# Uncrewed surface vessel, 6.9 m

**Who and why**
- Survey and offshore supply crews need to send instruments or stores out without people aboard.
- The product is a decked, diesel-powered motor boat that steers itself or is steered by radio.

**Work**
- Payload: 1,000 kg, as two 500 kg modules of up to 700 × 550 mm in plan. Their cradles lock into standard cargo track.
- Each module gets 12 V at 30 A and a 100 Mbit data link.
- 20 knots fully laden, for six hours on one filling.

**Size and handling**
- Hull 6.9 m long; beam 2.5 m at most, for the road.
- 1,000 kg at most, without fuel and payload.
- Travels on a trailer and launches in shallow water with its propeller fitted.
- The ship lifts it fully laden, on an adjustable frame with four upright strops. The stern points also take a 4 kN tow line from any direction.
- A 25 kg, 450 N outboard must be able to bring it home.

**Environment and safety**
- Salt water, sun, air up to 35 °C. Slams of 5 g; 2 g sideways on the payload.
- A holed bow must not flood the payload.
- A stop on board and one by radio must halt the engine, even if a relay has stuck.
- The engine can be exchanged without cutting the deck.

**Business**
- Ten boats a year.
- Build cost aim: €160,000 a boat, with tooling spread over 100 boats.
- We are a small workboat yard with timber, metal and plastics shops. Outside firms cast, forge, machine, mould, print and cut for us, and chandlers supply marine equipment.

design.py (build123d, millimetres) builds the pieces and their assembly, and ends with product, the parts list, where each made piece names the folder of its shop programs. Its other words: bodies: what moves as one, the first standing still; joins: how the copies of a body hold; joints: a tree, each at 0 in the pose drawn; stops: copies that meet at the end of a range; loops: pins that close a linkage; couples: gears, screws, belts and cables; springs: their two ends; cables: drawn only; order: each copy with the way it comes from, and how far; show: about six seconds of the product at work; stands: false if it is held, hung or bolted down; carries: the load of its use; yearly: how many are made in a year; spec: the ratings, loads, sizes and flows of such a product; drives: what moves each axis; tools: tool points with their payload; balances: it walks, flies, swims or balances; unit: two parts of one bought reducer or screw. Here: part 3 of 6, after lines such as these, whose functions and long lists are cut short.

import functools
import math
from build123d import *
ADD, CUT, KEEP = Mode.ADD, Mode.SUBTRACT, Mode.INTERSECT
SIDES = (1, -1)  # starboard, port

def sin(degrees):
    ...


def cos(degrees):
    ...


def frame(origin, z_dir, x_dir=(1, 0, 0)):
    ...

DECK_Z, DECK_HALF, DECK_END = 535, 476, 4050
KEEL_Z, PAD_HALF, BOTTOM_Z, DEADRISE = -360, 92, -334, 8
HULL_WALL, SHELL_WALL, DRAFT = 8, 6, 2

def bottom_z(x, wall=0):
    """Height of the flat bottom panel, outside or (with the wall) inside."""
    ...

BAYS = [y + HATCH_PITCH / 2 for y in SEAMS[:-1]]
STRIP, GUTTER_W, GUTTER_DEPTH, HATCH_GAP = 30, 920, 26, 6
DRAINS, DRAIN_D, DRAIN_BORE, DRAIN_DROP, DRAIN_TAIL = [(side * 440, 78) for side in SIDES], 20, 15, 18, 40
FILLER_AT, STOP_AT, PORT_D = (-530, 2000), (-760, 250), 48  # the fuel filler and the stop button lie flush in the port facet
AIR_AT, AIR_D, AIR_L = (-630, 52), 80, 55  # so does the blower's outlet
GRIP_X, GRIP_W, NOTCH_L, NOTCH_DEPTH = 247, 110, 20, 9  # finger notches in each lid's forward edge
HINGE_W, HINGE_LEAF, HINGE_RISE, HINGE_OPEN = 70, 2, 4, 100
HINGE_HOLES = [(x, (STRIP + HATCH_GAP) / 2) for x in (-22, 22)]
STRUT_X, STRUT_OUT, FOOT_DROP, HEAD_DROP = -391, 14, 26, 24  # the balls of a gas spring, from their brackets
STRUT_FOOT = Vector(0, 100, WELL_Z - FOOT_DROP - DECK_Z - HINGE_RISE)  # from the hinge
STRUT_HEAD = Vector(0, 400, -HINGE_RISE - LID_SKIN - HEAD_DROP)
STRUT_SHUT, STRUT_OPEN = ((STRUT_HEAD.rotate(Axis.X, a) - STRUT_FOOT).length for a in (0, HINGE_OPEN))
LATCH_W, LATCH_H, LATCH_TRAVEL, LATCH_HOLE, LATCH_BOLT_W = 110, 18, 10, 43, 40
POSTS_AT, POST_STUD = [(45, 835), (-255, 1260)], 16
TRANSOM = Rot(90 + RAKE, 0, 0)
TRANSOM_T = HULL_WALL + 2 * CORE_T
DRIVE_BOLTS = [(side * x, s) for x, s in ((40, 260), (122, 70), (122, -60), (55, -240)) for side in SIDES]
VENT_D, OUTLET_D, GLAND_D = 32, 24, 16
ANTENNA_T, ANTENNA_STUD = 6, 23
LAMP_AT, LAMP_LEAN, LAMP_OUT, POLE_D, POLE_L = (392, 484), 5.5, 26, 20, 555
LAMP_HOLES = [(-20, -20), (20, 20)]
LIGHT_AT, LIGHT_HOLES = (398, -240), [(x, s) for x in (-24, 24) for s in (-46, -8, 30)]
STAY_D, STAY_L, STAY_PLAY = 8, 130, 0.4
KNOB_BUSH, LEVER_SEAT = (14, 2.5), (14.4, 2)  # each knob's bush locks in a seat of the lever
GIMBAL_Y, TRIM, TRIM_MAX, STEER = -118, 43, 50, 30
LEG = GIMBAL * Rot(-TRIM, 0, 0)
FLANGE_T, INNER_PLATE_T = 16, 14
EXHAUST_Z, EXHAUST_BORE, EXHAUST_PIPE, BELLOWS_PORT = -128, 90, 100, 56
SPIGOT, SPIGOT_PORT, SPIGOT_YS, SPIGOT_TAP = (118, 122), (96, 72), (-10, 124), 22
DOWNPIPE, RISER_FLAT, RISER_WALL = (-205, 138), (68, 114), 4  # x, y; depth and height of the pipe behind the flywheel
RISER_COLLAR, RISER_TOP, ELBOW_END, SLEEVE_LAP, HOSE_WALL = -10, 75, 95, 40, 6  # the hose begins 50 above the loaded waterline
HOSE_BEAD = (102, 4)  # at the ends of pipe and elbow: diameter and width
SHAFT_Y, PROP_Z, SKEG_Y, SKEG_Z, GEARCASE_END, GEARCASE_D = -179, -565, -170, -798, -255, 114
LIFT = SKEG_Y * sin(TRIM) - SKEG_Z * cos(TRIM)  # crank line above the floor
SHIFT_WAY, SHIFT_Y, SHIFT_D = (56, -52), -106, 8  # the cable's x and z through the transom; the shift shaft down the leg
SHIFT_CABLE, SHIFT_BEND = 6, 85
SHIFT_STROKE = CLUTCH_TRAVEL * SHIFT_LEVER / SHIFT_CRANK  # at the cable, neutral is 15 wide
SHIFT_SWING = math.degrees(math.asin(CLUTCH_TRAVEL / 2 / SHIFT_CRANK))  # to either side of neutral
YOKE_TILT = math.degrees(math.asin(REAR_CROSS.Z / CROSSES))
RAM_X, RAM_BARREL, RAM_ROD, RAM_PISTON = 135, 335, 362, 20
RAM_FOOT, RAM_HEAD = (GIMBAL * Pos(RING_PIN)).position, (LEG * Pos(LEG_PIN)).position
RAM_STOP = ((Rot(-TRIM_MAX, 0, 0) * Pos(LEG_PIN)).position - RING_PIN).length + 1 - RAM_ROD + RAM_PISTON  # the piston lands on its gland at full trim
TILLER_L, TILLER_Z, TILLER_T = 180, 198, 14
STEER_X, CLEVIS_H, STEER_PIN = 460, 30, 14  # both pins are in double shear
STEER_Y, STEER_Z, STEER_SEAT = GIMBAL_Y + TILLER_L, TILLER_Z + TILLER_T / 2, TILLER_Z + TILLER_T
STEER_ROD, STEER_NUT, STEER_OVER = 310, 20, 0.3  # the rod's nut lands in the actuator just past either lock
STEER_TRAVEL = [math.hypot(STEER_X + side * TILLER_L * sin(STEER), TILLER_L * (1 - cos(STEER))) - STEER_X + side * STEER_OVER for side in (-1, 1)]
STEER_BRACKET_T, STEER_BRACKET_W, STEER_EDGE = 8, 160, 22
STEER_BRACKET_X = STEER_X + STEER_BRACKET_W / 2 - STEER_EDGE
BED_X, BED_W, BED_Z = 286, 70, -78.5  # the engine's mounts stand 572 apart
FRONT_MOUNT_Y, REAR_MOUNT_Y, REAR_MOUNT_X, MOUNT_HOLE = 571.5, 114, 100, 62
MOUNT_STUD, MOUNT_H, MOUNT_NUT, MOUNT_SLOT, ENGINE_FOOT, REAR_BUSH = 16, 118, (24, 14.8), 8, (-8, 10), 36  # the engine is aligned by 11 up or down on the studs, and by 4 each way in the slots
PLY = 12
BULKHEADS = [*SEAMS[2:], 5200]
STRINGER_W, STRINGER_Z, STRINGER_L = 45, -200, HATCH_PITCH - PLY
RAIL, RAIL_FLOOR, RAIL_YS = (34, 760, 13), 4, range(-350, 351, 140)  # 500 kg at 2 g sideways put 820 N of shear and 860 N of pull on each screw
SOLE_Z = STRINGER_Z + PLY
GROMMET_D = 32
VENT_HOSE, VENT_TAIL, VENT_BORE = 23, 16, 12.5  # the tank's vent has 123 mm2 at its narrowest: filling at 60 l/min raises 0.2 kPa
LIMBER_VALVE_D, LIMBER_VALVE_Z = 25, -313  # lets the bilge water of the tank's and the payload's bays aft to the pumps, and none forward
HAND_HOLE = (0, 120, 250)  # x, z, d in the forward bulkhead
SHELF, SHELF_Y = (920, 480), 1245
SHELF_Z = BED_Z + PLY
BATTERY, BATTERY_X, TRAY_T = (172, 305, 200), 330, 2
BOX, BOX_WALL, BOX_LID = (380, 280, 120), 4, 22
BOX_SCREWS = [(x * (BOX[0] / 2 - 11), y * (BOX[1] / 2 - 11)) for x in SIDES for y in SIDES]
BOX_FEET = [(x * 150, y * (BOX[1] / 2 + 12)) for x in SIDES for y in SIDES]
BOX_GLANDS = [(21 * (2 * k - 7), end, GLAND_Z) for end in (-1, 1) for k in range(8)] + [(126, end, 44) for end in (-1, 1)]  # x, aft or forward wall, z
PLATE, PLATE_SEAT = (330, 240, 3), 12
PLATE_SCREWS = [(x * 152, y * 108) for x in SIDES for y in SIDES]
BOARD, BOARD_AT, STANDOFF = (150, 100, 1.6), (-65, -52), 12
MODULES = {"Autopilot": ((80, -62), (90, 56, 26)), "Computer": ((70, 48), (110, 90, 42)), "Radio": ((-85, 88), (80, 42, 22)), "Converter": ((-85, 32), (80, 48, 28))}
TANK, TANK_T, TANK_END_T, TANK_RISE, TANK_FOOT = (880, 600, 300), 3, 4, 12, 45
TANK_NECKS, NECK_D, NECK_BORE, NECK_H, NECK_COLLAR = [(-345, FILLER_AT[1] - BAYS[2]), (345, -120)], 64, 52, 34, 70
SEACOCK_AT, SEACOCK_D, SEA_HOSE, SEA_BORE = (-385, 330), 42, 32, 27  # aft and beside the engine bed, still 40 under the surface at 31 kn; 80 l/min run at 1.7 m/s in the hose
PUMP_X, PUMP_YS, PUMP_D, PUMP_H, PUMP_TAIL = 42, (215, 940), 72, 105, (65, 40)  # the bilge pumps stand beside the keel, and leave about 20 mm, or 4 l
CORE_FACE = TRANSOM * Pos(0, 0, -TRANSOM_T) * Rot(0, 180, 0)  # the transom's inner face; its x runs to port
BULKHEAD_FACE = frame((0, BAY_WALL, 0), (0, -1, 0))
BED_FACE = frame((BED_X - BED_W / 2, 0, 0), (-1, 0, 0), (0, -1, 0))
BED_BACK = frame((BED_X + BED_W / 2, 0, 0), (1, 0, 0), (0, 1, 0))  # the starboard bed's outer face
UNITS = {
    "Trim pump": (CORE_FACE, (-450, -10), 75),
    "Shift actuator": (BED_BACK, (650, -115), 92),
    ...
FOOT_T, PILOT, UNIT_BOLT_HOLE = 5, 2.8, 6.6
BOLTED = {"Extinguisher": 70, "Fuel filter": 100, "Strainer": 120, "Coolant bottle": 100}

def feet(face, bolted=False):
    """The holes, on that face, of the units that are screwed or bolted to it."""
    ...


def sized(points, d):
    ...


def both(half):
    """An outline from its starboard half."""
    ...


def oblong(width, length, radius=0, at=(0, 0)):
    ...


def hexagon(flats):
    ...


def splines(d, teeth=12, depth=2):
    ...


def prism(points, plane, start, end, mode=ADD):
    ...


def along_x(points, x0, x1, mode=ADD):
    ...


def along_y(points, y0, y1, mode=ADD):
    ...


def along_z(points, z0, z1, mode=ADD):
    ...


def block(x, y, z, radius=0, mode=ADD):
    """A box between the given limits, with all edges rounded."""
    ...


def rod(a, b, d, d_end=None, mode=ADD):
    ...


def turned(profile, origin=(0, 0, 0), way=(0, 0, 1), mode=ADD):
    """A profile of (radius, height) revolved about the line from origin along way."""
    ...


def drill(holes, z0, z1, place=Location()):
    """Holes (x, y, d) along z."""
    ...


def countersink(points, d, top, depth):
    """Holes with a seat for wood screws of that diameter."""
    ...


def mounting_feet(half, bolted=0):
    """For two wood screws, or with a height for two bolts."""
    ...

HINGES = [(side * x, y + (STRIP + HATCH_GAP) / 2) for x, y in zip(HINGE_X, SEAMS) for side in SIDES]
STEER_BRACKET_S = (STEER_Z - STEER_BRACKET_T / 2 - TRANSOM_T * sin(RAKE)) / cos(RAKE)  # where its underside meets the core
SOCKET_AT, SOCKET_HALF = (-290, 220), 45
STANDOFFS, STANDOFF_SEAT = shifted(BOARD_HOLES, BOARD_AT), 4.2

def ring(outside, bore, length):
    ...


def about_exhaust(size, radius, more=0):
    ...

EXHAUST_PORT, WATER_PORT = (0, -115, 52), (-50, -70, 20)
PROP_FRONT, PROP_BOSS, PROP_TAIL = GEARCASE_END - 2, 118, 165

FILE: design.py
def make_trim_pin():
    """Through the ring, and through the leg's tail; M12 at both ends."""
    with BuildPart() as pin:
        rod((-RAM_X - 20.3, 0, 0), (RAM_X + 20.3, 0, 0), 20)
        rod((-RAM_X - 39, 0, 0), (RAM_X + 39, 0, 0), 12)
    return pin.part


RAM_END, ANODE_SCREWS = Pos(0, 12 - RAM_BARREL, 0) * Rot(90, 0, 0), [(side * 21, 0) for side in SIDES]


def make_trim_cylinder():
    with BuildPart() as cylinder:
        turned([(0, 12), (22, 12), (26, 24), (26, RAM_BARREL - 44), (30, RAM_BARREL - 42), (30, RAM_BARREL - 12), (11.05, RAM_BARREL - 12), (11.05, RAM_STOP),
                (22, RAM_STOP), (22, 36), (0, 36)], way=(0, -1, 0))
        block((-20, 20), (-24, 0), (-30, 30), mode=CUT)
        rod((-20, 0, 0), (20, 0, 0), 44)
        block((-19, 19), (-30, 0), (-17, 17))
        for side in SIDES:
            block((side * 20, side * 30), (-24, 0), (-30, 30), mode=CUT)
        rod((-30, 0, 0), (30, 0, 0), 20.1, mode=CUT)
        drill(sized(ANODE_SCREWS, 4), -12, 0, RAM_END)
    return cylinder.part


def make_cylinder_anode():
    with BuildPart() as anode:
        turned([(12, 0), (30, 0), (30, 12, 3), (12, 12)])
        drill(sized(ANODE_SCREWS, 4.5), 0, 12)
    return anode.part


def make_trim_rod():
    with BuildPart() as ram:
        rod((-20, 0, 0), (20, 0, 0), 40)
        rod((0, 0, 0), (0, RAM_ROD, 0), 22)
        rod((0, RAM_ROD - RAM_PISTON, 0), (0, RAM_ROD, 0), 43.9)
        rod((-20, 0, 0), (20, 0, 0), 26, mode=CUT)
    return ram.part


def make_trim_bush():
    return ring(26, 20.1, 40)


JOINT_BELLOWS = (0, -40, 0), (0, -62, 0), 100, 6, 6  # its end on the hull, its end on the leg, bore, depth and number of folds
EXHAUST_BELLOWS = (0, SPIGOT_YS[0], EXHAUST_Z), (0, -95, EXHAUST_PORT[1]), 58, 5, 10


def bellows(start, end, bore, fold, folds, rear=False):
    """A corrugated rubber sleeve between the two housings, bent by the trim."""
    # It is one piece, drawn as a fixed half and a half that swings with the leg
    start, end = Vector(start), (LEG * Pos(end)).position
    reach = (end - start).length / 3
    path = Edge.make_bezier(start, start - (0, reach, 0), end + Vector(0, cos(TRIM), -sin(TRIM)) * reach, end)
    rings = {k: Plane(path @ (k / folds / 2), (1, 0, 0), path % (k / folds / 2)) for k in range(folds * rear, folds * (1 + rear) + 1)}
    with BuildPart() as sleeve:
        for wall, mode in ((3, ADD), (0, CUT)):
            add(Solid.make_loft([Wire.make_circle(bore / 2 + wall + fold * (k % 2), plane) for k, plane in rings.items()], ruled=True), mode=mode)
    return sleeve.part


def make_joint_bellows_front():
    return bellows(*JOINT_BELLOWS)


def make_joint_bellows_rear():
    return bellows(*JOINT_BELLOWS, rear=True)


def make_exhaust_bellows_front():
    return bellows(*EXHAUST_BELLOWS)


def make_exhaust_bellows_rear():
    return bellows(*EXHAUST_BELLOWS, rear=True)


def make_inner_plate():
    seat = -TRANSOM_T - INNER_PLATE_T
    with BuildPart() as inner:
        for side in SIDES:  # the engine's rear feet
            block((side * 72, side * 128), (30, REAR_MOUNT_Y + 26), (-5, 20), 4)
        split(bisect_by=Plane(TRANSOM).offset(seat), keep=Keep.BOTTOM)
        prism(both([(66, 282, 16), (122, 244, 20), (122, 140, 30), (144, 90, 30), (144, -85, 30), (84, -264, 25)]), Plane(TRANSOM), seat, -TRANSOM_T)
        for x, z, d in ((0, 0, 90), (*SHIFT_WAY, 16)):
            rod((x, 0, z), (x, 120, z), d, mode=CUT)
        along_y(about_exhaust(SPIGOT, 14, 1), 0, 140, CUT)
        prism(oblong(208, 50, 8, (0, 199)), Plane(TRANSOM), seat, -TRANSOM_T, CUT)  # the tiller's window
        drill(sized(DRIVE_BOLTS, 11), seat, -TRANSOM_T, TRANSOM)
        drill([(side * REAR_MOUNT_X, REAR_MOUNT_Y, 12) for side in SIDES], -5, 20)
    return inner.part


def make_leg_stud():
    with BuildPart() as stud:
        rod((0, 0, -27), (0, 0, 15), 10)
        rod((0, 0, 0), (0, 0, 2), 20)
        along_z(hexagon(16), 2, 11)
    return stud.part

def make_cap_screw():
    return socket_screw(8, 23, 13, 8)


def make_gearcase_bolt():
    return hex_bolt(10, 18, 16, 8)


def make_oil_plug():
    return pan_screw(10, 6, 20, 4)


# ================================================================ steering actuator (bought): brushless motor, planetary stage, self-locking screw
def clevis(way, throat, gap):
    """Two ears round a plate of that thickness, and their bridge on the side that way points to."""
    along_z([(-way * 16, 16, 15), (way * (throat + 9), 16), (way * (throat + 9), -16), (-way * 16, -16, 15)], -CLEVIS_H / 2, CLEVIS_H / 2)
    block((-way * 16, way * throat), (-16, 16), (-gap / 2 - 0.4, gap / 2 + 0.4), mode=CUT)
    drill([(0, 0, STEER_PIN)], -CLEVIS_H, CLEVIS_H)


def make_steering_actuator():
    floor, gland = STEER_X - STEER_ROD + STEER_TRAVEL[0], STEER_X - STEER_ROD + STEER_NUT + STEER_TRAVEL[1]
    with BuildPart() as case:
        clevis(-1, 31, STEER_BRACKET_T)
        turned([(0, 40), (35, 40, 5), (35, 180), (27, 190), (27, 324, 4), (11.05, 324), (11.05, gland), (14, gland), (14, floor), (0, floor)], way=(-1, 0, 0))
        block((-170, -55), (25, 62), (-26, 26), 5)  # its CAN controller
    return case.part


def make_steering_rod():
    with BuildPart() as ram:
        clevis(1, 33, TILLER_T)
        rod((40, 0, 0), (STEER_ROD, 0, 0), 22)
        rod((STEER_ROD - STEER_NUT, 0, 0), (STEER_ROD, 0, 0), 27.9)
    return ram.part


# ================================================================ engine (bought): 870 from the datum, 758 wide, 740 high
def make_engine_block():
    with BuildPart() as engine:
        block((-130, 130), (260, 760), (-110, 410), 14)
        along_y(both([(122, -100), (122, -170, 20), (70, -240, 15)]), 330, 740)  # sump
        rod((0, 200, 0), (0, 275, 0), 330)
        for side in SIDES:
            block((side * 72, side * 128), (REAR_MOUNT_Y - 26, 210), (22, 48), 4)
            arm = [(120, ENGINE_FOOT[0]), *[(BED_X + 28, z) for z in ENGINE_FOOT], (BED_X - 28, ENGINE_FOOT[1]), (120, 60)]
            along_y([(side * x, z) for x, z in arm], FRONT_MOUNT_Y - 28, FRONT_MOUNT_Y + 28)
            along_z(oblong(MOUNT_STUD + 1, MOUNT_STUD + 1 + MOUNT_SLOT, MOUNT_STUD / 2, (side * BED_X, FRONT_MOUNT_Y)), *ENGINE_FOOT, CUT)
        rod((0, 200, 0), (0, 245.2, 0), 304, mode=CUT)
        for side in SIDES:
            block((side * 72, side * 160), (185, 204), (22, 48))
        rod((0, 200, 0), (0, 760, 0), 60.08, mode=CUT)
        drill([(side * REAR_MOUNT_X, REAR_MOUNT_Y, REAR_BUSH) for side in SIDES], 22, 48)
    return engine.part


def make_crankshaft():
    """With the flywheel, its rubber coupler and the front pulley."""
    with BuildPart() as crank:
        turned([(0, 125), (32, 125), (60, 165), (60, 207), (145, 207), (145, 245), (30, 245), (30, 760.2), (75, 760.2), (75, 795), (0, 795)], way=(0, 1, 0))
        along_y(splines(26.2), 125, 200, CUT)
    return crank.part


def make_engine_cover():
    with BuildPart() as cover:
        along_x([(255, 410), (255, 488, 10), (680, 488, 60), (800, 465, 30), (860, 410)], -345, 340)
        along_x([(259, 410), (259, 484, 8), (680, 484, 56), (798, 461, 28), (854, 410)], -341, 336, CUT)
        block((-110, 110), (280, 740), (410, 484))
        for x, y in ((-80, 300), (70, 560)):  # lifting eyes
            rod((x, y - 4, 484), (x, y + 4, 484), 32)
    return cover.part


def make_belt_guard():
    with BuildPart() as guard:
        along_y([(-315, -60, 60), (0, -110, 200), (330, -20, 70), (330, 300, 50), (185, 345, 30), (-270, 185, 40)], 760, 870)
        along_y([(-309, -55, 55), (0, -104, 195), (324, -15, 65), (324, 296, 45), (185, 339, 25), (-265, 181, 35)], 760, 864, CUT)
    return guard.part


TURBO_Z, COOLER, COOLER_D, COOLER_YS = 335, (-325, 165), 124, (300, 720)  # x, z
SEA_PUMP, SEA_PUMP_D, SEA_TAIL = Vector(-200, 684, 30), 96, 100
SEA_RISER = SEA_PUMP, Vector(COOLER[0], SEA_PUMP.Y, COOLER[1])


def make_turbocharger():
    """With the water-cooled elbow, which turns down to the exhaust hose."""
    x, outlet = DOWNPIPE[0], (DOWNPIPE[0], 250, TURBO_Z)
    with BuildPart() as turbo:
        with BuildLine() as route:
            FilletPolyline(outlet, (*DOWNPIPE, TURBO_Z), (*DOWNPIPE, ELBOW_END), radius=90)
        with BuildSketch(Plane(outlet, z_dir=(0, -1, 0))):
            Circle(EXHAUST_PIPE / 2)
            Circle(EXHAUST_BORE / 2, mode=CUT)
        sweep(path=route.wire())
        for d, mode in ((HOSE_BEAD[0], ADD), (EXHAUST_BORE, CUT)):
            rod((*DOWNPIPE, ELBOW_END), (*DOWNPIPE, ELBOW_END + HOSE_BEAD[1]), d, mode=mode)
        rod((*DOWNPIPE, COOLER[1]), (COOLER[0], DOWNPIPE[1], COOLER[1]), SEA_BORE, mode=CUT)
        turned([(0, 250), (54, 250), (68, 265, 12), (68, 310, 12), (30, 320), (30, 350), (72, 360, 14), (72, 405, 14), (36, 415), (36, 470), (0, 470)], (x, 0, TURBO_Z), (0, 1, 0))
        block((-160, -130), (290, 700), (285, 345), 6)
    return turbo.part


def make_heat_exchanger():
    """Sea water comes in from its pump at the front, and leaves at the back into the exhaust, which it cools."""
    (x, z), r = COOLER, COOLER_D / 2
    outlet = [(x, COOLER_YS[1] - 16, z), (x, DOWNPIPE[1], z), (*DOWNPIPE, z)]
    with BuildPart() as cooler:
        turned([(0, COOLER_YS[0]), (r, COOLER_YS[0], 14), (r, COOLER_YS[1], 14), (0, COOLER_YS[1])], (x, 0, z), (0, 1, 0))
        for y in (340, 620):
            block((-290, -130), (y, y + 40), (140, 190))
        with BuildLine() as route:
            FilletPolyline(*outlet, radius=50)
        for d, mode in ((SEA_HOSE + 4, ADD), (SEA_BORE, CUT)):
            sweep(Plane(outlet[0], z_dir=(0, -1, 0)) * Face(Wire.make_circle(d / 2)), route.wire(), mode=mode)
        rod((*DOWNPIPE, z - 50), (*DOWNPIPE, z + 50), EXHAUST_PIPE, mode=CUT)
        rod(*SEA_RISER, SEA_BORE, mode=CUT)
    return cooler.part


def make_sea_water_pump():
    """An impeller pump on the engine's belt, with its hose tail and its pipe up to the heat exchanger."""
    tail = SEA_PUMP - (SEA_TAIL, 0, 0)
    with BuildPart() as pump:
        turned([(0, -36), (SEA_PUMP_D / 2, -36, 6), (SEA_PUMP_D / 2, 34, 6), (26, 40), (26, 76), (45, 76), (45, 100), (0, 100)], SEA_PUMP, (0, 1, 0))
        block((SEA_PUMP.X, -130), (728, 746), (10, 50))
        rod(SEA_PUMP, tail, SEA_HOSE)
        rod(*SEA_RISER, SEA_HOSE + 4)
        rod((COOLER[0], COOLER_YS[0], COOLER[1]), (COOLER[0], COOLER_YS[1], COOLER[1]), COOLER_D, mode=CUT)
        rod(SEA_PUMP - (0, 22, 0), SEA_PUMP + (0, 22, 0), 65, mode=CUT)  # the impeller's chamber
        rod(SEA_PUMP, tail, SEA_BORE, mode=CUT)
        rod(*SEA_RISER, SEA_BORE, mode=CUT)
    return pump.part


def make_alternator():
    with BuildPart() as alternator:
        turned([(0, 610), (50, 610), (70, 630), (70, 745, 10), (0, 745)], (300, 0, 220), (0, 1, 0))
        block((130, 260), (660, 720), (195, 245))
    return alternator.part


def make_starter():
    with BuildPart() as starter:
        rod((182, 280, 20), (182, 480, 20), 88)
        rod((182, 300, 80), (182, 420, 80), 52)
        block((130, 170), (285, 330), (-10, 50))
    return starter.part


def make_engine_controller():
    with BuildPart() as controller:
        block((130, 180), (320, 540), (220, 380), 8)
    return controller.part


def make_engine_mount():
    """The engine's foot stands between two nuts on its stud."""
    with BuildPart() as mount:
        along_z(oblong(60, 2 * MOUNT_HOLE + 30, 22), 0, 5)
        turned([(0, 5), (30, 5), (24, 44, 5), (0, 44)])
        rod((0, 0, 44), (0, 0, MOUNT_H), MOUNT_STUD)
        for y in SIDES:
            along_z(oblong(8.5 + MOUNT_SLOT, 8.5, 4, (0, y * MOUNT_HOLE)), 0, 5, CUT)
    return mount.part


def make_mount_nut():
    return nut(MOUNT_STUD, *MOUNT_NUT)


def make_rear_mount():
    """Rubber between two steel sleeves, on which the engine tilts while it is aligned."""
    with BuildPart() as bush:
        rod((0, 0, 2), (0, 0, 28), REAR_BUSH)
        rod((0, 0, 0), (0, 0, 30), 24)
        drill([(0, 0, 13)], 0, 30)
    return bush.part


# ================================================================ fittings (bought)
def make_hinge_base():
    with BuildPart() as leaf:
        along_z(oblong(HINGE_W, 19, 3, (0, -14.5)), -HINGE_RISE, HINGE_LEAF - HINGE_RISE)
        for side in SIDES:
            block((side * 12.2, side * 32), (-6, 0), (-HINGE_RISE, HINGE_LEAF - HINGE_RISE))
            rod((side * 12.2, 0, 0), (side * HINGE_W / 2, 0, 0), 9)
        rod((-13, 0, 0), (13, 0, 0), 4)
        block((-12.2, 12.2), (-10, -5), (-HINGE_RISE, 0), mode=CUT)
        drill([(x, -y, 4.5) for x, y in HINGE_HOLES], -HINGE_RISE, 0)
    return leaf.part


def make_hinge_leaf():
    lug = 8
    lead = 180 + math.degrees(math.asin(HINGE_RISE / lug)) - HINGE_OPEN - 2  # the lug lands on the deck only when the gas spring is unhooked
    with BuildPart() as leaf:
        along_z(oblong(HINGE_W, 19, 3, (0, 14.5)), -HINGE_RISE, HINGE_LEAF - HINGE_RISE)
        block((-12, 12), (0, 6), (-HINGE_RISE, HINGE_LEAF - HINGE_RISE))
        rod((-12, 0, 0), (12, 0, 0), 9)
        along_x([(0, 0), (lug * cos(lead), lug * sin(lead)), (7 * cos(lead - 30), 7 * sin(lead - 30)), (4, 1)], -12, 12)
        rod((-12, 0, 0), (12, 0, 0), 4.06, mode=CUT)
        drill(sized(HINGE_HOLES, 4.5), -HINGE_RISE, 0)
    return leaf.part


STRUT_TUBE, STRUT_GUIDE = 248, 12


def ball_bracket(side, drop, foot, foot_way):
    """An angle about its ball: the leg stands to that side of it, and the foot runs that way along x."""
    inner, outer = side * STRUT_OUT, side * (STRUT_OUT + 3)
    with BuildPart() as bracket:
        along_x([(40, drop), (-40, drop), (-12, -10, 8), (12, -10, 8)], *sorted((inner, outer)))
        start = inner if foot_way == side else outer
        block((start, start + foot_way * foot), (-40, 40), (drop - 3, drop))
        rod((0, 0, 0), (inner, 0, 0), 6)
        add(Solid.make_sphere(5, Plane.YZ))
    return bracket.part


def make_strut_foot():
    return ball_bracket(-1, FOOT_DROP, 45, -1)


def make_strut_head():
    return ball_bracket(1, HEAD_DROP, 31, -1)


def ball_socket(way):
    rod((0, -way * 8, 0), (0, way * 18, 0), 16)
    add(Solid.make_sphere(5.05, Plane.YZ), mode=CUT)
    rod((-8, 0, 0), (8, 0, 0), 7, mode=CUT)


def make_strut_tube():
    with BuildPart() as tube:
        ball_socket(-1)
        turned([(0, 18), (9, 18), (9, STRUT_TUBE), (4.05, STRUT_TUBE), (4.05, STRUT_TUBE - STRUT_GUIDE), (8, STRUT_TUBE - STRUT_GUIDE), (8, 22), (0, 22)], way=(0, -1, 0))
    return tube.part


def make_strut_rod():
    """Its piston meets the tube's guide when the lid is open."""
    piston = STRUT_OPEN - STRUT_TUBE + STRUT_GUIDE
    with BuildPart() as ram:
        ball_socket(1)
        turned([(0, 18), (4, 18), (4, piston), (7.95, piston), (7.95, piston + 8), (0, piston + 8)], way=(0, 1, 0))
    return ram.part


def make_gutter_drain():
    with BuildPart() as drain:
        turned([(DRAIN_BORE / 2, -16), (DRAIN_D / 2, -16), (DRAIN_D / 2, 0), (15, 0), (14, 1.5), (DRAIN_BORE / 2, 1.5)])
    return drain.part


def make_drain_elbow():
    with BuildPart() as elbow:
        rod((0, 0, 0), (0, 0, -30), 30)
        rod((0, 0, -DRAIN_DROP), (0, -DRAIN_TAIL, -DRAIN_DROP), 19)
        drill([(0, 0, DRAIN_D)], -11, 0)
        drill([(0, 0, DRAIN_BORE + 1)], -27, 0)
        rod((0, 0, -DRAIN_DROP), (0, -DRAIN_TAIL, -DRAIN_DROP), DRAIN_BORE, mode=CUT)
    return elbow.part


def make_latch_case():
    with BuildPart() as case:
        along_z(oblong(LATCH_W, STRIP, 3), -LATCH_H, 0)
        block((-LATCH_BOLT_W / 2 - 0.1, LATCH_BOLT_W / 2 + 0.1), (-STRIP / 2, 2.5 + LATCH_TRAVEL), (-NOTCH_DEPTH - 0.1, -3.9), mode=CUT)
        block((-10.1, 10.1), (-8, 2 + LATCH_TRAVEL), (-4, 0), mode=CUT)
        drill([(x * LATCH_HOLE, 0, 4.5) for x in SIDES], -LATCH_H, 0)
        drill([(x * LATCH_HOLE, 0, 10) for x in SIDES], 6 - LATCH_H, 0)
    return case.part


def make_latch_bolt():
    with BuildPart() as bolt:
        block((-LATCH_BOLT_W / 2, LATCH_BOLT_W / 2), (-28, 2), (-NOTCH_DEPTH, -4))
        block((-10, 10), (-8, 2), (-4, 1))
    return bolt.part


def make_satellite_antenna():
    with BuildPart() as post:
        along_z(oblong(66, 66, 14), 0, 96)
        fillet(post.faces().sort_by(Axis.Z)[-1].edges(), 3)
        turned([(0, -18), (POST_STUD / 2, -18), (POST_STUD / 2, 0), (46, 0), (45, 6), (42, 13), (0, 13)])
    return post.part


def make_position_antenna():
    with BuildPart() as post:
        along_z(oblong(64, 64, 8), 0, 42)
        fillet(post.faces().sort_by(Axis.Z)[-1].edges(), 3)
        along_z(oblong(82, 82, 8), 0, 4)
        for x, y in [(x * 36.5, y * 36.5) for x in (-1, 0, 1) for y in (-1, 0, 1) if x or y]:  # the heads of its housing's screws
            rod((x, y, 4), (x, y, 6), 5)
        rod((0, 0, -18), (0, 0, 0), POST_STUD)
    return post.part


def make_tube_antenna():
    with BuildPart() as antenna:
        turned([(0, -ANTENNA_STUD), (6, -ANTENNA_STUD), (6, 0), (32, 0), (32, 440, 4), (0, 443)])
    return antenna.part


LAMP_POLE = Pos(0, 0, LAMP_OUT) * Rot(LAMP_LEAN - 90, 0, 0)  # on the foot; z runs up the pole
POLE_SEAT, LAMP_SOCKET, POLE_SCREW_Z = 8, 30, 28


def make_lamp_foot():
    with BuildPart() as foot:
        along_z(oblong(56, 58, 8), 0, 5)
        block((-13, 13), (-24, 14), (0, LAMP_OUT))
        rod((-20, -6, LAMP_OUT), (20, -6, LAMP_OUT), 36)
        rod((20, -6, LAMP_OUT), (27, -6, LAMP_OUT), 20)
        add(Solid.make_cylinder(16, 44).moved(LAMP_POLE))
        add(Solid.make_cylinder(POLE_D / 2 + 0.05, 40).moved(LAMP_POLE * Pos(0, 0, POLE_SEAT)), mode=CUT)
        add(Solid.make_cylinder(3, 18).moved(LAMP_POLE * Pos(0, 0, POLE_SCREW_Z) * Rot(90, 0, 0)), mode=CUT)
        add(Solid.make_cylinder(7, 15).moved(LAMP_POLE * Pos(0, 0, -6)), mode=CUT)
        drill(sized(LAMP_HOLES, 5.5), 0, 5)
        drill(sized(LAMP_HOLES, 10.5), 5, 50)
        drill([(0, 0, 12)], 0, LAMP_OUT + 5)
    return foot.part


def make_lamp_body():
    with BuildPart() as lamp:
        turned([(POLE_D / 2 + 0.05, -LAMP_SOCKET), (14, -LAMP_SOCKET), (15, -14), (27, 6, 8), (30, 30), (30, 36), (0, 36), (0, 0), (POLE_D / 2 + 0.05, 0)])
    return lamp.part


def make_lamp_lens():
    with BuildPart() as lens:
        turned([(22, 36), (25, 36), (23, 92, 6), (0, 94), (0, 91), (20, 89, 4)])
    return lens.part


def make_lamp_cluster():
    with BuildPart() as cluster:
        turned([(0, 36), (17, 36), (16, 84, 4), (0, 84)])
    return cluster.part


def through_hull(d, bore, length, rim=23):
    with BuildPart() as fitting:
        turned([(bore / 2, -length), (d / 2, -length), (d / 2, 0), (rim, 0), (rim - 1, 4, 2), (bore / 2 + 2, 5), (bore / 2, 3)])
    return fitting.part


def make_vent():
    return through_hull(VENT_D, 25, 24)


OUTLET_L, VALVE_SOCKET, VALVE_L = 36, 13, 56
VALVE_SEAT = OUTLET_L - VALVE_SOCKET  # the socket's floor seals on the end of the tail


def make_outlet():
    return through_hull(OUTLET_D, 17, OUTLET_L)


def make_vent_valve():
    """On the tail of the tank's vent: its float shuts while a sea covers the mouth, and what gets in runs back out."""
    with BuildPart() as valve:
        turned([(OUTLET_D / 2, 0), (16, 0), (16, 14), (19, 17), (19, 36), (VENT_TAIL / 2, 40), (VENT_TAIL / 2, VALVE_L), (VENT_BORE / 2, VALVE_L), (VENT_BORE / 2, 35), (15, 33), (15, 19),
                (8.5, 15), (8.5, VALVE_SOCKET), (OUTLET_D / 2, VALVE_SOCKET)])
    return valve.part


def make_air_outlet():
    """A flush louvre for the blower's duct."""
    # Its flap, which the blower opens and a sea or the engine's suction shuts, isn't drawn
    r, bore = AIR_D / 2, DUCT_D / 2 - 2
    with BuildPart() as outlet:
        turned([(0, -AIR_L), (DUCT_D / 2, -AIR_L), (DUCT_D / 2, -20), (r, -18), (r, 0), (r + 15, 0), (r + 14, 2), (0, 2)])
        drill([(0, 0, 2 * bore)], -AIR_L, 2)
        for y in range(-24, 25, 12):  # slats
            half = math.sqrt((bore + 2) ** 2 - y**2)
            block((-half, half), (y - 0.75, y + 0.75), (-8, 2))
    return outlet.part


FILL_HOSE, FILLER_L, FILLER_CAP = 38, 70, (38, 12)


def make_deck_filler():
    """Flush in the port facet, so that what spills runs overboard."""
    r, cap = FILL_HOSE / 2, FILLER_CAP[0] / 2
    with BuildPart() as filler:
        turned([(r - 3, -FILLER_L), (r, -FILLER_L), (r, -30), (PORT_D / 2, -26), (PORT_D / 2, 0), (36, 0), (35, 2), (cap, 2), (cap, 2 - FILLER_CAP[1]), (r - 3, 2 - FILLER_CAP[1])])
    return filler.part


def make_filler_cap():
    with BuildPart() as cap:
        rod((0, 0, 2 - FILLER_CAP[1]), (0, 0, 2), FILLER_CAP[0])
        along_z(oblong(24, 5, 2), -3, 2, CUT)
    return cap.part


def make_underwater_lamp():
    with BuildPart() as lamp:
        along_z(both([(33, 64, 32), (33, -64, 12)]), 0, 18)
        fillet(lamp.faces().sort_by(Axis.Z)[-1].edges(), 4)
        drill([(0, s, 9) for s in range(-48, 49, 12)], 17, 18)  # the lenses
        countersink(LIGHT_HOLES, 4, 18, 18)
    return lamp.part


def eye_bolt(d, shank):
    with BuildPart() as eye:
        turned([(0, -shank), (d / 2, -shank), (d / 2, 0), (1.25 * d, 0), (1.1 * d, d / 2), (0.75 * d, d), (0, d)])
        add(Solid.make_torus(1.5 * d, 0.42 * d, Plane((0, 0, 2.5 * d), z_dir=(1, 0, 0))))
    return eye.part


def make_stern_eye():
    return eye_bolt(12, 75)


def make_clamp_knob():
    with BuildPart() as knob:
        rod((0, 0, 0), (0, 0, 10), 20)
        along_z([((22 - 7 * (k % 2)) * cos(30 * k), (22 - 7 * (k % 2)) * sin(30 * k), 3) for k in range(12)], 10, 22)
        rod((0, 0, -KNOB_BUSH[1]), (0, 0, 0), KNOB_BUSH[0])
        drill([(0, 0, STAY_D)], -KNOB_BUSH[1], 22)
    return knob.part


def make_gland():
    with BuildPart() as gland:
        turned([(0, -18), (GLAND_D / 2, -18), (GLAND_D / 2, 0), (9.5, 0), (9.5, 20, 4), (0, 20)])
        along_z(hexagon(20), 0, 4)
        drill([(0, 0, 9)], -18, 20)
    return gland.part


def grommet(bore):
    """Its lip grips the line, and seals it."""
    r = GROMMET_D / 2
    with BuildPart() as part:
        turned([(bore / 2, -2), (r + 3, -2), (r + 3, 0), (r, 0), (r, PLY), (r + 3, PLY), (r + 3, PLY + 2), (13, PLY + 2), (13, 2), (bore / 2, 2)])
    return part.part


GROMMETS = {"Small grommet": 6, "Grommet": 10, "Large grommet": 14, "Vent grommet": VENT_HOSE}


def make_small_grommet():
    return grommet(GROMMETS["Small grommet"])


def make_grommet():
    return grommet(GROMMETS["Grommet"])


def make_large_grommet():
    return grommet(GROMMETS["Large grommet"])


def make_vent_grommet():
    return grommet(GROMMETS["Vent grommet"])


def make_limber_valve():
    """A bonded sleeve through a bulkhead."""
    # Its rubber flap, which opens aft, isn't drawn
    r = LIMBER_VALVE_D / 2
    with BuildPart() as valve:
        turned([(r - 2, 0), (r, 0), (r, PLY), (r + 6, PLY), (r + 6, PLY + 3), (r + 2, PLY + 4), (r + 2, PLY + 12), (r - 2, PLY + 12)])
    return valve.part


def make_inspection_hatch():
    """A bonded ring with its screwed lid."""
    r = HAND_HOLE[2] / 2 - 0.1
    with BuildPart() as port:
        turned([(r - 5, 0), (r, 0), (r, PLY), (r + 20, PLY), (r + 18, PLY + 5), (0, PLY + 5), (0, PLY + 1), (r - 5, PLY + 1)])
        block((-50, 50), (-6, 6), (PLY + 2, PLY + 17), 3)
    return port.part


def make_cargo_rail():
    """The payload's cradles lock into it."""
    width, length, height = RAIL
    with BuildPart() as rail:
        along_y(both([(width / 2, 0), (width / 2, height - 4), (width / 2 - 4, height)]), -length / 2, length / 2)
        along_y(both([(10, RAIL_FLOOR), (10, height - 4), (5.5, height - 4), (5.5, height)]), -length / 2, length / 2, CUT)
        drill([(0, y, 19) for y in range(RAIL_YS[0], RAIL_YS[-1] + 1, RAIL_YS.step // 4)], RAIL_FLOOR, height)
        countersink([(0, y) for y in RAIL_YS], 6, RAIL_FLOOR, RAIL_FLOOR)
    return rail.part


SADDLE_BORE, SADDLE_HEIGHT = 56, 34


def make_cable_saddle():
    with BuildPart() as saddle:
        along_z(oblong(60, 40, 6), 0, 4)
        rod((0, -7, SADDLE_HEIGHT), (0, 7, SADDLE_HEIGHT), SADDLE_BORE + 8)
        rod((0, -7, SADDLE_HEIGHT), (0, 7, SADDLE_HEIGHT), SADDLE_BORE, mode=CUT)
    return saddle.part


# ================================================================ equipment (bought), all; z is out of the face that carries it
def make_trim_pump():
    with BuildPart() as pump:
        mounting_feet(UNITS["Trim pump"][2])
        block((-55, 55), (-100, -15), (4, 104), 10)
        block((-50, 50), (-15, 18), (0, 96))
        turned([(0, 18), (40, 18), (40, 120, 8), (0, 120)], (0, 0, 52), (0, 1, 0))
    return pump.part


SHIFT_TIP, SHIFT_LINE, SHIFT_CLAMP = -140, (16, 36), (-230, -210)  # the rod's tip; its y and z; the clamp along x


def make_shift_actuator():
    """A clamp on its arm holds the cable's sheath, so that only the core moves."""
    y, z = SHIFT_LINE
    with BuildPart() as case:
        mounting_feet(UNITS["Shift actuator"][2])
        block((-75, 75), (-28, 28), (0, 56), 6)
        block((SHIFT_CLAMP[0], -65), (y - 6, y + 12), (z - 22, z - 8))
        block(SHIFT_CLAMP, (y - 12, y + 12), (z - 22, z + 7), 2)
        for side in SIDES:  # the heads of the clamp's screws
            rod((sum(SHIFT_CLAMP) / 2, y + side * 7, z), (sum(SHIFT_CLAMP) / 2, y + side * 7, z + 10), 7)
        rod((SHIFT_CLAMP[0], y, z), (SHIFT_CLAMP[1], y, z), SHIFT_CABLE, mode=CUT)
        rod((-75, y, z), (-60, y, z), 10.1, mode=CUT)
        rod((-65, y, z), (-59 + SHIFT_STROKE, y, z), 16, mode=CUT)
    return case.part


def make_shift_rod():
    with BuildPart() as ram:
        rod((SHIFT_TIP, *SHIFT_LINE), (-59, *SHIFT_LINE), 10)
        rod((-65, *SHIFT_LINE), (-59, *SHIFT_LINE), 15)
    return ram.part


def bottle(name, width, height, depth):
    with BuildPart() as flask:
        mounting_feet(UNITS[name][2], BOLTED.get(name, 0))
        block((-width / 2, width / 2), (-height / 2, height / 2), (0, depth), 12)
        rod((0, 0, depth / 2), (0, height / 2 + 20, depth / 2), 36)
    return flask.part


def make_oil_bottle():
    return bottle("Oil bottle", 80, 120, 70)


def make_coolant_bottle():
    return bottle("Coolant bottle", 105, 170, 95)


def canister(name, d, low, high, head=0):
    """An upright round body on two feet, with a square head if it has one."""
    with BuildPart() as unit:
        mounting_feet(UNITS[name][2], BOLTED[name])
        block((-20, 20), (-BOLTED[name] / 2, high - 4), (0, 20))
        turned([(0, low), (d / 2, low, d / 6), (d / 2, high, 4), (0, high)], (0, 0, d / 2 + 6), (0, 1, 0))
        if head:
            block((-d / 2 - 2, d / 2 + 2), (high - head, high + 2), (12, d), 4)
    return unit.part


BLOWER_D, BLOWER_EYE, BLOWER_MOUTH, DUCT_D = 136, 152, Vector(30, 100, 82), 75


def make_blower():
    """A radial fan: it draws straight toward the face that carries it, and blows upward."""
    scroll = Vector(BLOWER_MOUTH.X, 0, BLOWER_MOUTH.Z)
    with BuildPart() as fan:
        mounting_feet(UNITS["Blower"][2])
        turned([(0, 0), (28, 0), (28, 40), (BLOWER_D / 2, 40, 3), (BLOWER_D / 2, 124, 3), (DUCT_D / 2, 124), (DUCT_D / 2, BLOWER_EYE), (0, BLOWER_EYE)])
        rod(scroll, BLOWER_MOUTH, DUCT_D)
        turned([(0, 44), (BLOWER_D / 2 - 3, 44), (BLOWER_D / 2 - 3, 120), (DUCT_D / 2 - 2, 120), (DUCT_D / 2 - 2, BLOWER_EYE), (0, BLOWER_EYE)], mode=CUT)
        rod(scroll + (0, 10, 0), BLOWER_MOUTH, DUCT_D - 6, mode=CUT)
    return fan.part


def make_bilge_pump():
    """It clips into its strainer base, which is bonded to the hull."""
    reach, height = PUMP_TAIL
    with BuildPart() as pump:
        turned([(0, 0), (PUMP_D / 2 + 4, 0), (PUMP_D / 2 + 4, 22), (PUMP_D / 2, 24), (PUMP_D / 2, PUMP_H, 10), (0, PUMP_H)])
        for a in range(0, 180, 30):  # the strainer's slots
            prism(oblong(5, 14, 0, (0, 9)), Plane.XZ.rotated((0, 0, a)), -PUMP_D, PUMP_D, CUT)
        rod((0, 0, height), (reach, 0, height), 19)
        drill([(0, 0, 40)], 2, height + 10)
        rod((0, 0, height), (reach, 0, height), 15, mode=CUT)
    return pump.part


def make_fuel_filter():
    return canister("Fuel filter", 90, -150, 40, 40)


STRAINER_D = 130


def make_strainer():
    return canister("Strainer", STRAINER_D, -130, 56, 54)


FLASK_D, FLASK_OUT = 100, 53  # its diameter, and its axis from the bulkhead


def make_extinguisher():
    with BuildPart() as flask:
        mounting_feet(UNITS["Extinguisher"][2], BOLTED["Extinguisher"])
        turned([(0, -150), (FLASK_D / 2, -150, 20), (FLASK_D / 2, 110, 30), (14, 125), (14, 155), (0, 155)], (0, 0, FLASK_OUT), (1, 0, 0))
    return flask.part


def switch_box(name, size, knob=0):
    with BuildPart() as unit:
        mounting_feet(UNITS[name][2] if name in UNITS else SOCKET_HALF)
        block((-size[0] / 2, size[0] / 2), (-size[1] / 2, size[1] / 2), (0, size[2]), 5)
        if knob:
            rod((0, 0, 10), (0, 0, size[2] + 16), knob)
    return unit.part


def make_isolator():
    return switch_box("Start isolator", (72, 72, 52), 44)


def make_fuse_block():
    return switch_box("Fuse block", (165, 110, 48))


def make_contactor():
    return switch_box("Contactor", (64, 70, 62))


def make_bilge_fuse_box():
    return switch_box("Bilge fuse box", (66, 56, 40))


def make_level_switch():
    return switch_box("Level switch", (40, 60, 36))


def make_payload_socket():
    return switch_box("Payload socket", (66, 66, 40), 32)


SEACOCK_H = 140


def make_seacock():
    """A ball valve that screws on to the inlet's tail."""
    with BuildPart() as valve:
        turned([(0, 0), (44, 0), (44, 6), (28, 10), (28, 38), (34, 44), (34, 84), (24, 94), (SEA_HOSE / 2, 98), (SEA_HOSE / 2, SEACOCK_H), (0, SEACOCK_H)])
        rod((0, 0, 64), (44, 0, 64), 14)
        block((40, 45), (-10, 10), (54, 170), 2)
        drill([(0, 0, SEACOCK_D)], 0, 30)
        drill([(0, 0, SEA_BORE)], 0, SEACOCK_H)
    return valve.part


def make_water_inlet():
    """Its scoop has a grille that faces forward."""
    with BuildPart() as inlet:
        add(through_hull(SEACOCK_D, SEA_HOSE, 32, 30))
        along_x([(30, 0), (30, 24, 10), (-10, 24, 20), (-85, 4), (-85, 0)], -30, 30)
        along_x([(26, 3), (26, 20, 6), (-10, 20, 16), (-74, 3)], -26, 26, CUT)
        for x in range(-20, 21, 8):
            block((x - 2.5, x + 2.5), (-70, -12), (3, 30), mode=CUT)
        drill([(0, 0, SEA_HOSE)], -32, 6)
    return inlet.part


TERMINALS = [(0, y) for y in (115, -115)]  # plus, minus


def make_battery():
    with BuildPart() as battery:
        block((-BATTERY[0] / 2, BATTERY[0] / 2), (-BATTERY[1] / 2, BATTERY[1] / 2), (0, BATTERY[2]), 6)
        for x, y in TERMINALS:
            rod((x, y, BATTERY[2]), (x, y, BATTERY[2] + 18), 19, 17)
    return battery.part


GLAND_PLACES = [frame((x, end * BOX[1] / 2, z), (0, end, 0)) for x, end, z in BOX_GLANDS]


def make_control_box():
    with BuildPart() as box:
        along_z(oblong(*BOX[:2], 11), 0, BOX[2])
        along_z(oblong(BOX[0] - 2 * BOX_WALL, BOX[1] - 2 * BOX_WALL, 7), BOX_WALL, BOX[2], CUT)
        for (x, y), top in [*[(p, BOX[2]) for p in BOX_SCREWS], *[(p, PLATE_SEAT) for p in PLATE_SCREWS]]:
            rod((x, y, 1), (x, y, top), 16)
            drill([(x, y, 4)], top - 10, top)
        for x, y in BOX_FEET:
            along_z(oblong(26, 26, 4, (x, y - math.copysign(1, y))), 0, FOOT_T - 1)
        countersink(BOX_FEET, 4, FOOT_T - 1, FOOT_T)
        for place in GLAND_PLACES:
            drill([(0, 0, GLAND_D + 0.5)], -BOX_WALL, 0, place)
    return box.part


def make_control_box_lid():
    with BuildPart() as lid:
        along_z(oblong(*BOX[:2], 11), 0, BOX_LID)
        along_z(oblong(BOX[0] - 2 * BOX_WALL, BOX[1] - 2 * BOX_WALL, 7), 0, BOX_LID - BOX_WALL, CUT)
        for x, y in BOX_SCREWS:
            rod((x, y, 0), (x, y, BOX_LID), 16)
        drill(sized(BOX_SCREWS, 4.5), 0, BOX_LID)
    return lid.part


STOP_L = 55


def make_stop_button():
    """The mushroom stands in a cup, where a ship's side can't press it."""
    r = PORT_D / 2
    with BuildPart() as button:
        turned([(0, -STOP_L), (14, -STOP_L), (14, -26), (r, -26), (r, 0), (34, 0), (33, 2), (r - 3, 2), (r - 3, -20), (8, -20), (8, -9), (16, -7), (16, 0, 4), (0, 2)])
    return button.part


def module(name):
    width, length, height = MODULES[name][1]
    with BuildPart() as unit:
        along_z(oblong(width, length, 4), 0, height)
        along_z(oblong(width + 24, 16, 3), 0, 2)
        drill([(side * (width / 2 + 6), 0, 3.4) for side in SIDES], 0, 2)
    return unit.part


def make_autopilot():
    return module("Autopilot")


def make_computer():
    return module("Computer")


def make_radio():
    return module("Radio")


def make_converter():
    return module("Converter")


CAP_DEPTH = 15


def neck_cap():
    turned([(NECK_D / 2, -CAP_DEPTH), (39, -CAP_DEPTH), (39, 8, 3), (0, 8), (0, 0), (NECK_D / 2, 0)])


FILL_TAIL = 40


def make_fill_tail():
    with BuildPart() as tail:
        neck_cap()
        rod((0, 0, 0), (0, 0, FILL_TAIL), FILL_HOSE)
        drill([(0, 0, FILL_HOSE - 6)], 0, FILL_TAIL)
    return tail.part


PICKUP_VENT = (-12, 14)

def make_fuel_pickup():
    with BuildPart() as pickup:
        neck_cap()
        block((-26, 26), (-20, 26), (4, 34), 4)
        rod((*PICKUP_VENT, 30), (*PICKUP_VENT, 50), VENT_TAIL)
        drill([(*PICKUP_VENT, VENT_BORE)], 0, 50)
        for x, d in ((-12, 10), (10, 16)):
            rod((x, 0, 0), (x, 0, 20 - NECK_H - TANK[2]), d)
    return pickup.part


# ================================================================ fasteners (bought)
def hex_bolt(d, length, flats, head):
    with BuildPart() as bolt:
        along_z(hexagon(flats), 0, head)
        rod((0, 0, -length), (0, 0, 0), d)
    return bolt.part


def socket_screw(d, length, head_d, head):
    with BuildPart() as screw:
        turned([(0, -length), (d / 2, -length), (d / 2, 0), (head_d / 2, 0), (head_d / 2, head), (0, head)])
        along_z(hexagon(0.8 * d), head / 2, head, CUT)
    return screw.part


def pan_screw(d, length, head_d, head, point=0):
    tip = [(0, -length), (0.1 * d, -length), (d / 2, point - length)] if point else [(0, -length), (d / 2, -length)]
    with BuildPart() as screw:
        turned([*tip, (d / 2, 0), (head_d / 2, 0), (head_d / 2, head, 0.55 * head), (0, head)])
        for size in ((0.5 * head_d, 0.1 * head_d), (0.1 * head_d, 0.5 * head_d)):
            along_z(oblong(*size), head / 2, head, CUT)
    return screw.part


def wood_screw(d, length):
    with BuildPart() as screw:
        turned([(0, -length), (0.04 * d, -length), (d / 2, 1.2 * d - length), (d / 2, -d / 2), (d, 0), (0, 0)])
    return screw.part


def nut(d, flats, height, insert=0):
    with BuildPart() as part:
        along_z(hexagon(flats), 0, height)
        if insert:
            rod((0, 0, height), (0, 0, height + insert), 0.94 * flats, 0.8 * flats)
        drill([(0, 0, d)], 0, height + insert)
    return part.part


def stud(d, length):
    with BuildPart() as part:
        rod((0, 0, -length), (0, 0, 0), d)
    return part.part


def thread(male, d, pitch, start, end):
    """A thread between two points, or between two heights on the z axis."""
    start, end = (p if isinstance(p, (tuple, Vector)) else (0, 0, p) for p in (start, end))
    return {"male": male, "d": d, "pitch": pitch, "from": list(start), "to": list(end)}


LOCK_NUT = {4: (7, 3.2, 1.8), 5: (8, 4.7, 1.5), 6: (10, 5.2, 1.8), 8: (13, 6.8, 2.4), 10: (16, 8.4, 3), 12: (18, 10.8, 3.6)}
WASHER = {6: (12, 6.4, 1.6), 8: (16, 8.4, 1.6), 10: (20, 10.5, 2), 12: (24, 13, 2.5)}


def lock_nut(d):
    return f"ISO10511 M{d}", functools.partial(nut, d, *LOCK_NUT[d])


def washer(d):
    return f"ISO7089 M{d}", functools.partial(ring, *WASHER[d])


WIDE_WASHER = ("wide washer ISO 7093 M6, stainless", functools.partial(ring, 18, *WASHER[6][1:]))  # on plywood and plastic

# name: what is bought, its shape, and its threads where it is no listed standard part
FASTENERS = {
    "Transom bolt": ("ISO4017 M10x90", lambda: hex_bolt(10, 90, 16, 6.4)),
    "Transom washer": washer(10),
    "Trim washer": washer(12),
    "Trim nut": lock_nut(12),
    "Anode screw": ("ISO7045 M4x20", lambda: pan_screw(4, 20, 8, 3.1)),
    "Propeller nut": ("propeller lock nut M18x1.5, stainless", lambda: nut(18, 27, 15, 4), thread(False, 18, 1.5, 0, 15)),
    "Rear mount bolt": ("ISO4017 M12x50", lambda: hex_bolt(12, 50, 18, 7.5)),
    "Mount screw": ("hex head coach screw DIN 571 8x50, stainless", lambda: hex_bolt(8, 50, 13, 5.5), thread(True, 8, -3.6, -5, -50)),
    "Mount washer": washer(8),
    "Exhaust bolt": ("ISO4017 M8x90", lambda: hex_bolt(8, 90, 13, 5.3)),
    "Steering screw": ("hex head coach screw DIN 571 8x45, stainless", lambda: hex_bolt(8, 45, 13, 5.5), thread(True, 8, -3.6, -5, -45)),
    "Steering washer": washer(10),
    "Steering nut": lock_nut(10),
    "Core screw": ("WOOD 4x40", lambda: wood_screw(4, 40)),
    "Bed screw": ("WOOD 4x30", lambda: wood_screw(4, 30)),
    "Unit screw": ("WOOD 4x16", lambda: wood_screw(4, 16)),
    "Funnel screw": ("WOOD 4x40", lambda: wood_screw(4, 40)),
    "Unit bolt": ("ISO4017 M6x30", lambda: hex_bolt(6, 30, 10, 4)),
    "Unit washer": WIDE_WASHER,
    "Unit nut": lock_nut(6),
    "Socket screw": ("WOOD 4x16", lambda: wood_screw(4, 16)),
    "Box foot screw": ("WOOD 4x16", lambda: wood_screw(4, 16)),
    "Sole screw": ("WOOD 5x40", lambda: wood_screw(5, 40)),
    "Rail screw": ("WOOD 6x50", lambda: wood_screw(6, 50)),
    "Splice screw": ("ISO7045 M6x20", lambda: pan_screw(6, 20, 12, 4.6)),
    "Splice nut": lock_nut(6),
    "Shelf screw": ("WOOD 5x40", lambda: wood_screw(5, 40)),
    "Light screw": ("WOOD 4x50", lambda: wood_screw(4, 50)),
    "Tank bolt": ("ISO4017 M6x25", lambda: hex_bolt(6, 25, 10, 4)),
    "Tank washer": washer(6),
    "Tank nut": lock_nut(6),
    "Battery rod": ("ROD M6x240", lambda: stud(6, 240)),
    "Battery washer": washer(6),
    "Battery nut": lock_nut(6),
    "Plate screw": ("ISO7045 M4x12", lambda: pan_screw(4, 12, 8, 3.1)),
    "Module screw": ("ISO7045 M3x6", lambda: pan_screw(3, 6, 5.6, 2.4)),
    "Board screw": ("ISO7045 M3x6", lambda: pan_screw(3, 6, 5.6, 2.4)),
    "Standoff": (f"STANDOFF M3x{STANDOFF}", lambda: ring(STANDOFF_SEAT, 3, STANDOFF)),
    "Lid screw": ("ISO7045 M4x30", lambda: pan_screw(4, 30, 8, 3.1)),
    "Gland nut": ("lock nut M16x1.5", lambda: nut(GLAND_D, 22, 5), thread(False, GLAND_D, 1.5, 0, 5)),
    "Vent nut": ("back nut M32x1.5, acetal", lambda: nut(VENT_D, 38, 8), thread(False, VENT_D, 1.5, 0, 8)),
    "Outlet nut": ("back nut M24x1.5, acetal", lambda: nut(OUTLET_D, 32, 8), thread(False, OUTLET_D, 1.5, 0, 8)),
    "Eye nut": lock_nut(12),
    "Forward eye bolt": ("ISO4017 M12x35", lambda: hex_bolt(12, 35, 18, 7.5)),
    "Forward eye nut": lock_nut(12),
    "Facet nut": ("back nut M48x1.5, acetal", lambda: nut(PORT_D, 55, 8), thread(False, PORT_D, 1.5, 0, 8)),
    "Hinge screw": ("TAPPING 4.2x16", lambda: pan_screw(4.2, 16, 8, 3.5, 3.4)),
    "Latch screw": ("TAPPING 4.2x16", lambda: pan_screw(4.2, 16, 8, 3.5, 3.4)),
    "Cowl screw": ("ISO7045 M4x20", lambda: pan_screw(4, 20, 8, 3.1)),
    "Cowl nut": lock_nut(4),
    "Blanking screw": ("ISO7045 M4x12", lambda: pan_screw(4, 12, 8, 3.1)),
    "Blanking nut": lock_nut(4),
    "Foot screw": ("ISO7045 M5x25", lambda: pan_screw(5, 25, 9.5, 3.7)),
    "Foot nut": lock_nut(5),
    "Antenna nut": lock_nut(12),
    "Pole screw": ("ISO4026 M6x6", lambda: stud(6, 6)),
    "Bracket bolt": ("ISO4017 M6x70", lambda: hex_bolt(6, 70, 10, 4)),
    "Bracket washer": washer(6),
    "Bracket nut": lock_nut(6),
    "Pad screw": ("ISO4762 M6x35", lambda: socket_screw(6, 35, 10, 6)),
    "Pad washer": WIDE_WASHER,
    "Pad nut": lock_nut(6),
    "Pivot bolt": ("ISO4017 M8x100", lambda: hex_bolt(8, 100, 13, 5.3)),
    "Lever bolt": ("ISO4017 M8x110", lambda: hex_bolt(8, 110, 13, 5.3)),
    "Pivot nut": lock_nut(8),
    "Stay rod": (f"ROD M8x{STAY_L}", lambda: stud(STAY_D, STAY_L)),
    "Stay nut": lock_nut(STAY_D),
    "Grip screw": ("ISO4762 M6x12", lambda: socket_screw(6, 12, 10, 6)),
}


# ================================================================ where everything sits, in the boat's frame
BOAT = Pos(0, 0, LIFT)
FLIP = Rot(180, 0, 0)
AFT, FORWARD = Rot(90, 0, 0), Rot(-90, 0, 0)  # turn z that way
LIDS = [Pos(0, y, DECK_Z) for y in BAYS]
WALLS = [Pos(0, y + PLY / 2, 0) * AFT for y in BULKHEADS]  # z = 0 is the forward face
SOLES = [Pos(0, y, STRINGER_Z) for y in BAYS[2:]]
ON_SHELF = Pos(0, SHELF_Y, SHELF_Z)
ON_PLATE = ON_SHELF * Pos(0, 0, PLATE_SEAT + PLATE[2])
ON_BOX_LID = ON_SHELF * Pos(0, 0, BOX[2] + BOX_LID)
ON_TANK_SOLE = Pos(0, BAYS[2], SOLE_Z)
NECKS = [ON_TANK_SOLE * Pos(x, y, TANK_RISE + TANK[2] + TANK_T) for x, y in TANK_NECKS]
UNIT_AT = {name: face * Pos(*at) for name, (face, at, half) in UNITS.items()}
SCREWED_BY = {screw: [name for name, (on, *_) in UNITS.items() if name not in BOLTED and any(on is face for face in faces)]
              for screw, faces in (("Core screw", [CORE_FACE]), ("Bed screw", [BED_FACE, BED_BACK]), ("Unit screw", [BULKHEAD_FACE]))}
UNIT_BOLTS = feet(BULKHEAD_FACE, bolted=True)
PUMPS = [Pos(PUMP_X, y, bottom_z(PUMP_X, HULL_WALL)) * Rot(0, -DEADRISE, 0) for y in PUMP_YS]
SHIFT_SHAFT = LEG * Pos(0, SHIFT_Y, 0) * Rot(0, 0, -SHIFT_SWING)
MOUNT_SCREWS = [(side * BED_X, FRONT_MOUNT_Y + k * MOUNT_HOLE) for side in SIDES for k in SIDES]
SOCKETS = [wall * Pos(*SOCKET_AT, PLY) for wall in WALLS[2:4]]
UPPER_APEX, LOWER_APEX = LEG * Pos(0, SHAFT_Y, 0), LEG * Pos(0, SHAFT_Y, PROP_Z)
PROP_LINE = LEG * Pos(0, 0, PROP_Z)
PROP_SEAT = PROP_LINE * Pos(0, PROP_FRONT - PROP_BOSS, 0)
YOKE_TURN = Rot(-YOKE_TILT, 0, 0)
RAM_TURN = Rot(-math.degrees(math.atan2(RAM_HEAD.Z - RAM_FOOT.Z, RAM_FOOT.Y - RAM_HEAD.Y)), 0, 0)
RAMS = [Pos(RAM_FOOT + (side * RAM_X, 0, 0)) * RAM_TURN for side in SIDES]
STEER_BRACKET = TRANSOM * Pos(STEER_BRACKET_X, STEER_BRACKET_S, -TRANSOM_T) * FLIP
STEER_PINS = [Pos(x, STEER_Y, STEER_Z - CLEVIS_H / 2) for x in (STEER_X, 0)]
HINGE_LINES = [Vector(STRUT_X, y, DECK_Z + HINGE_RISE) for _, y in HINGES[::2]]
STRUT_WAY = (STRUT_HEAD - STRUT_FOOT).normalized()
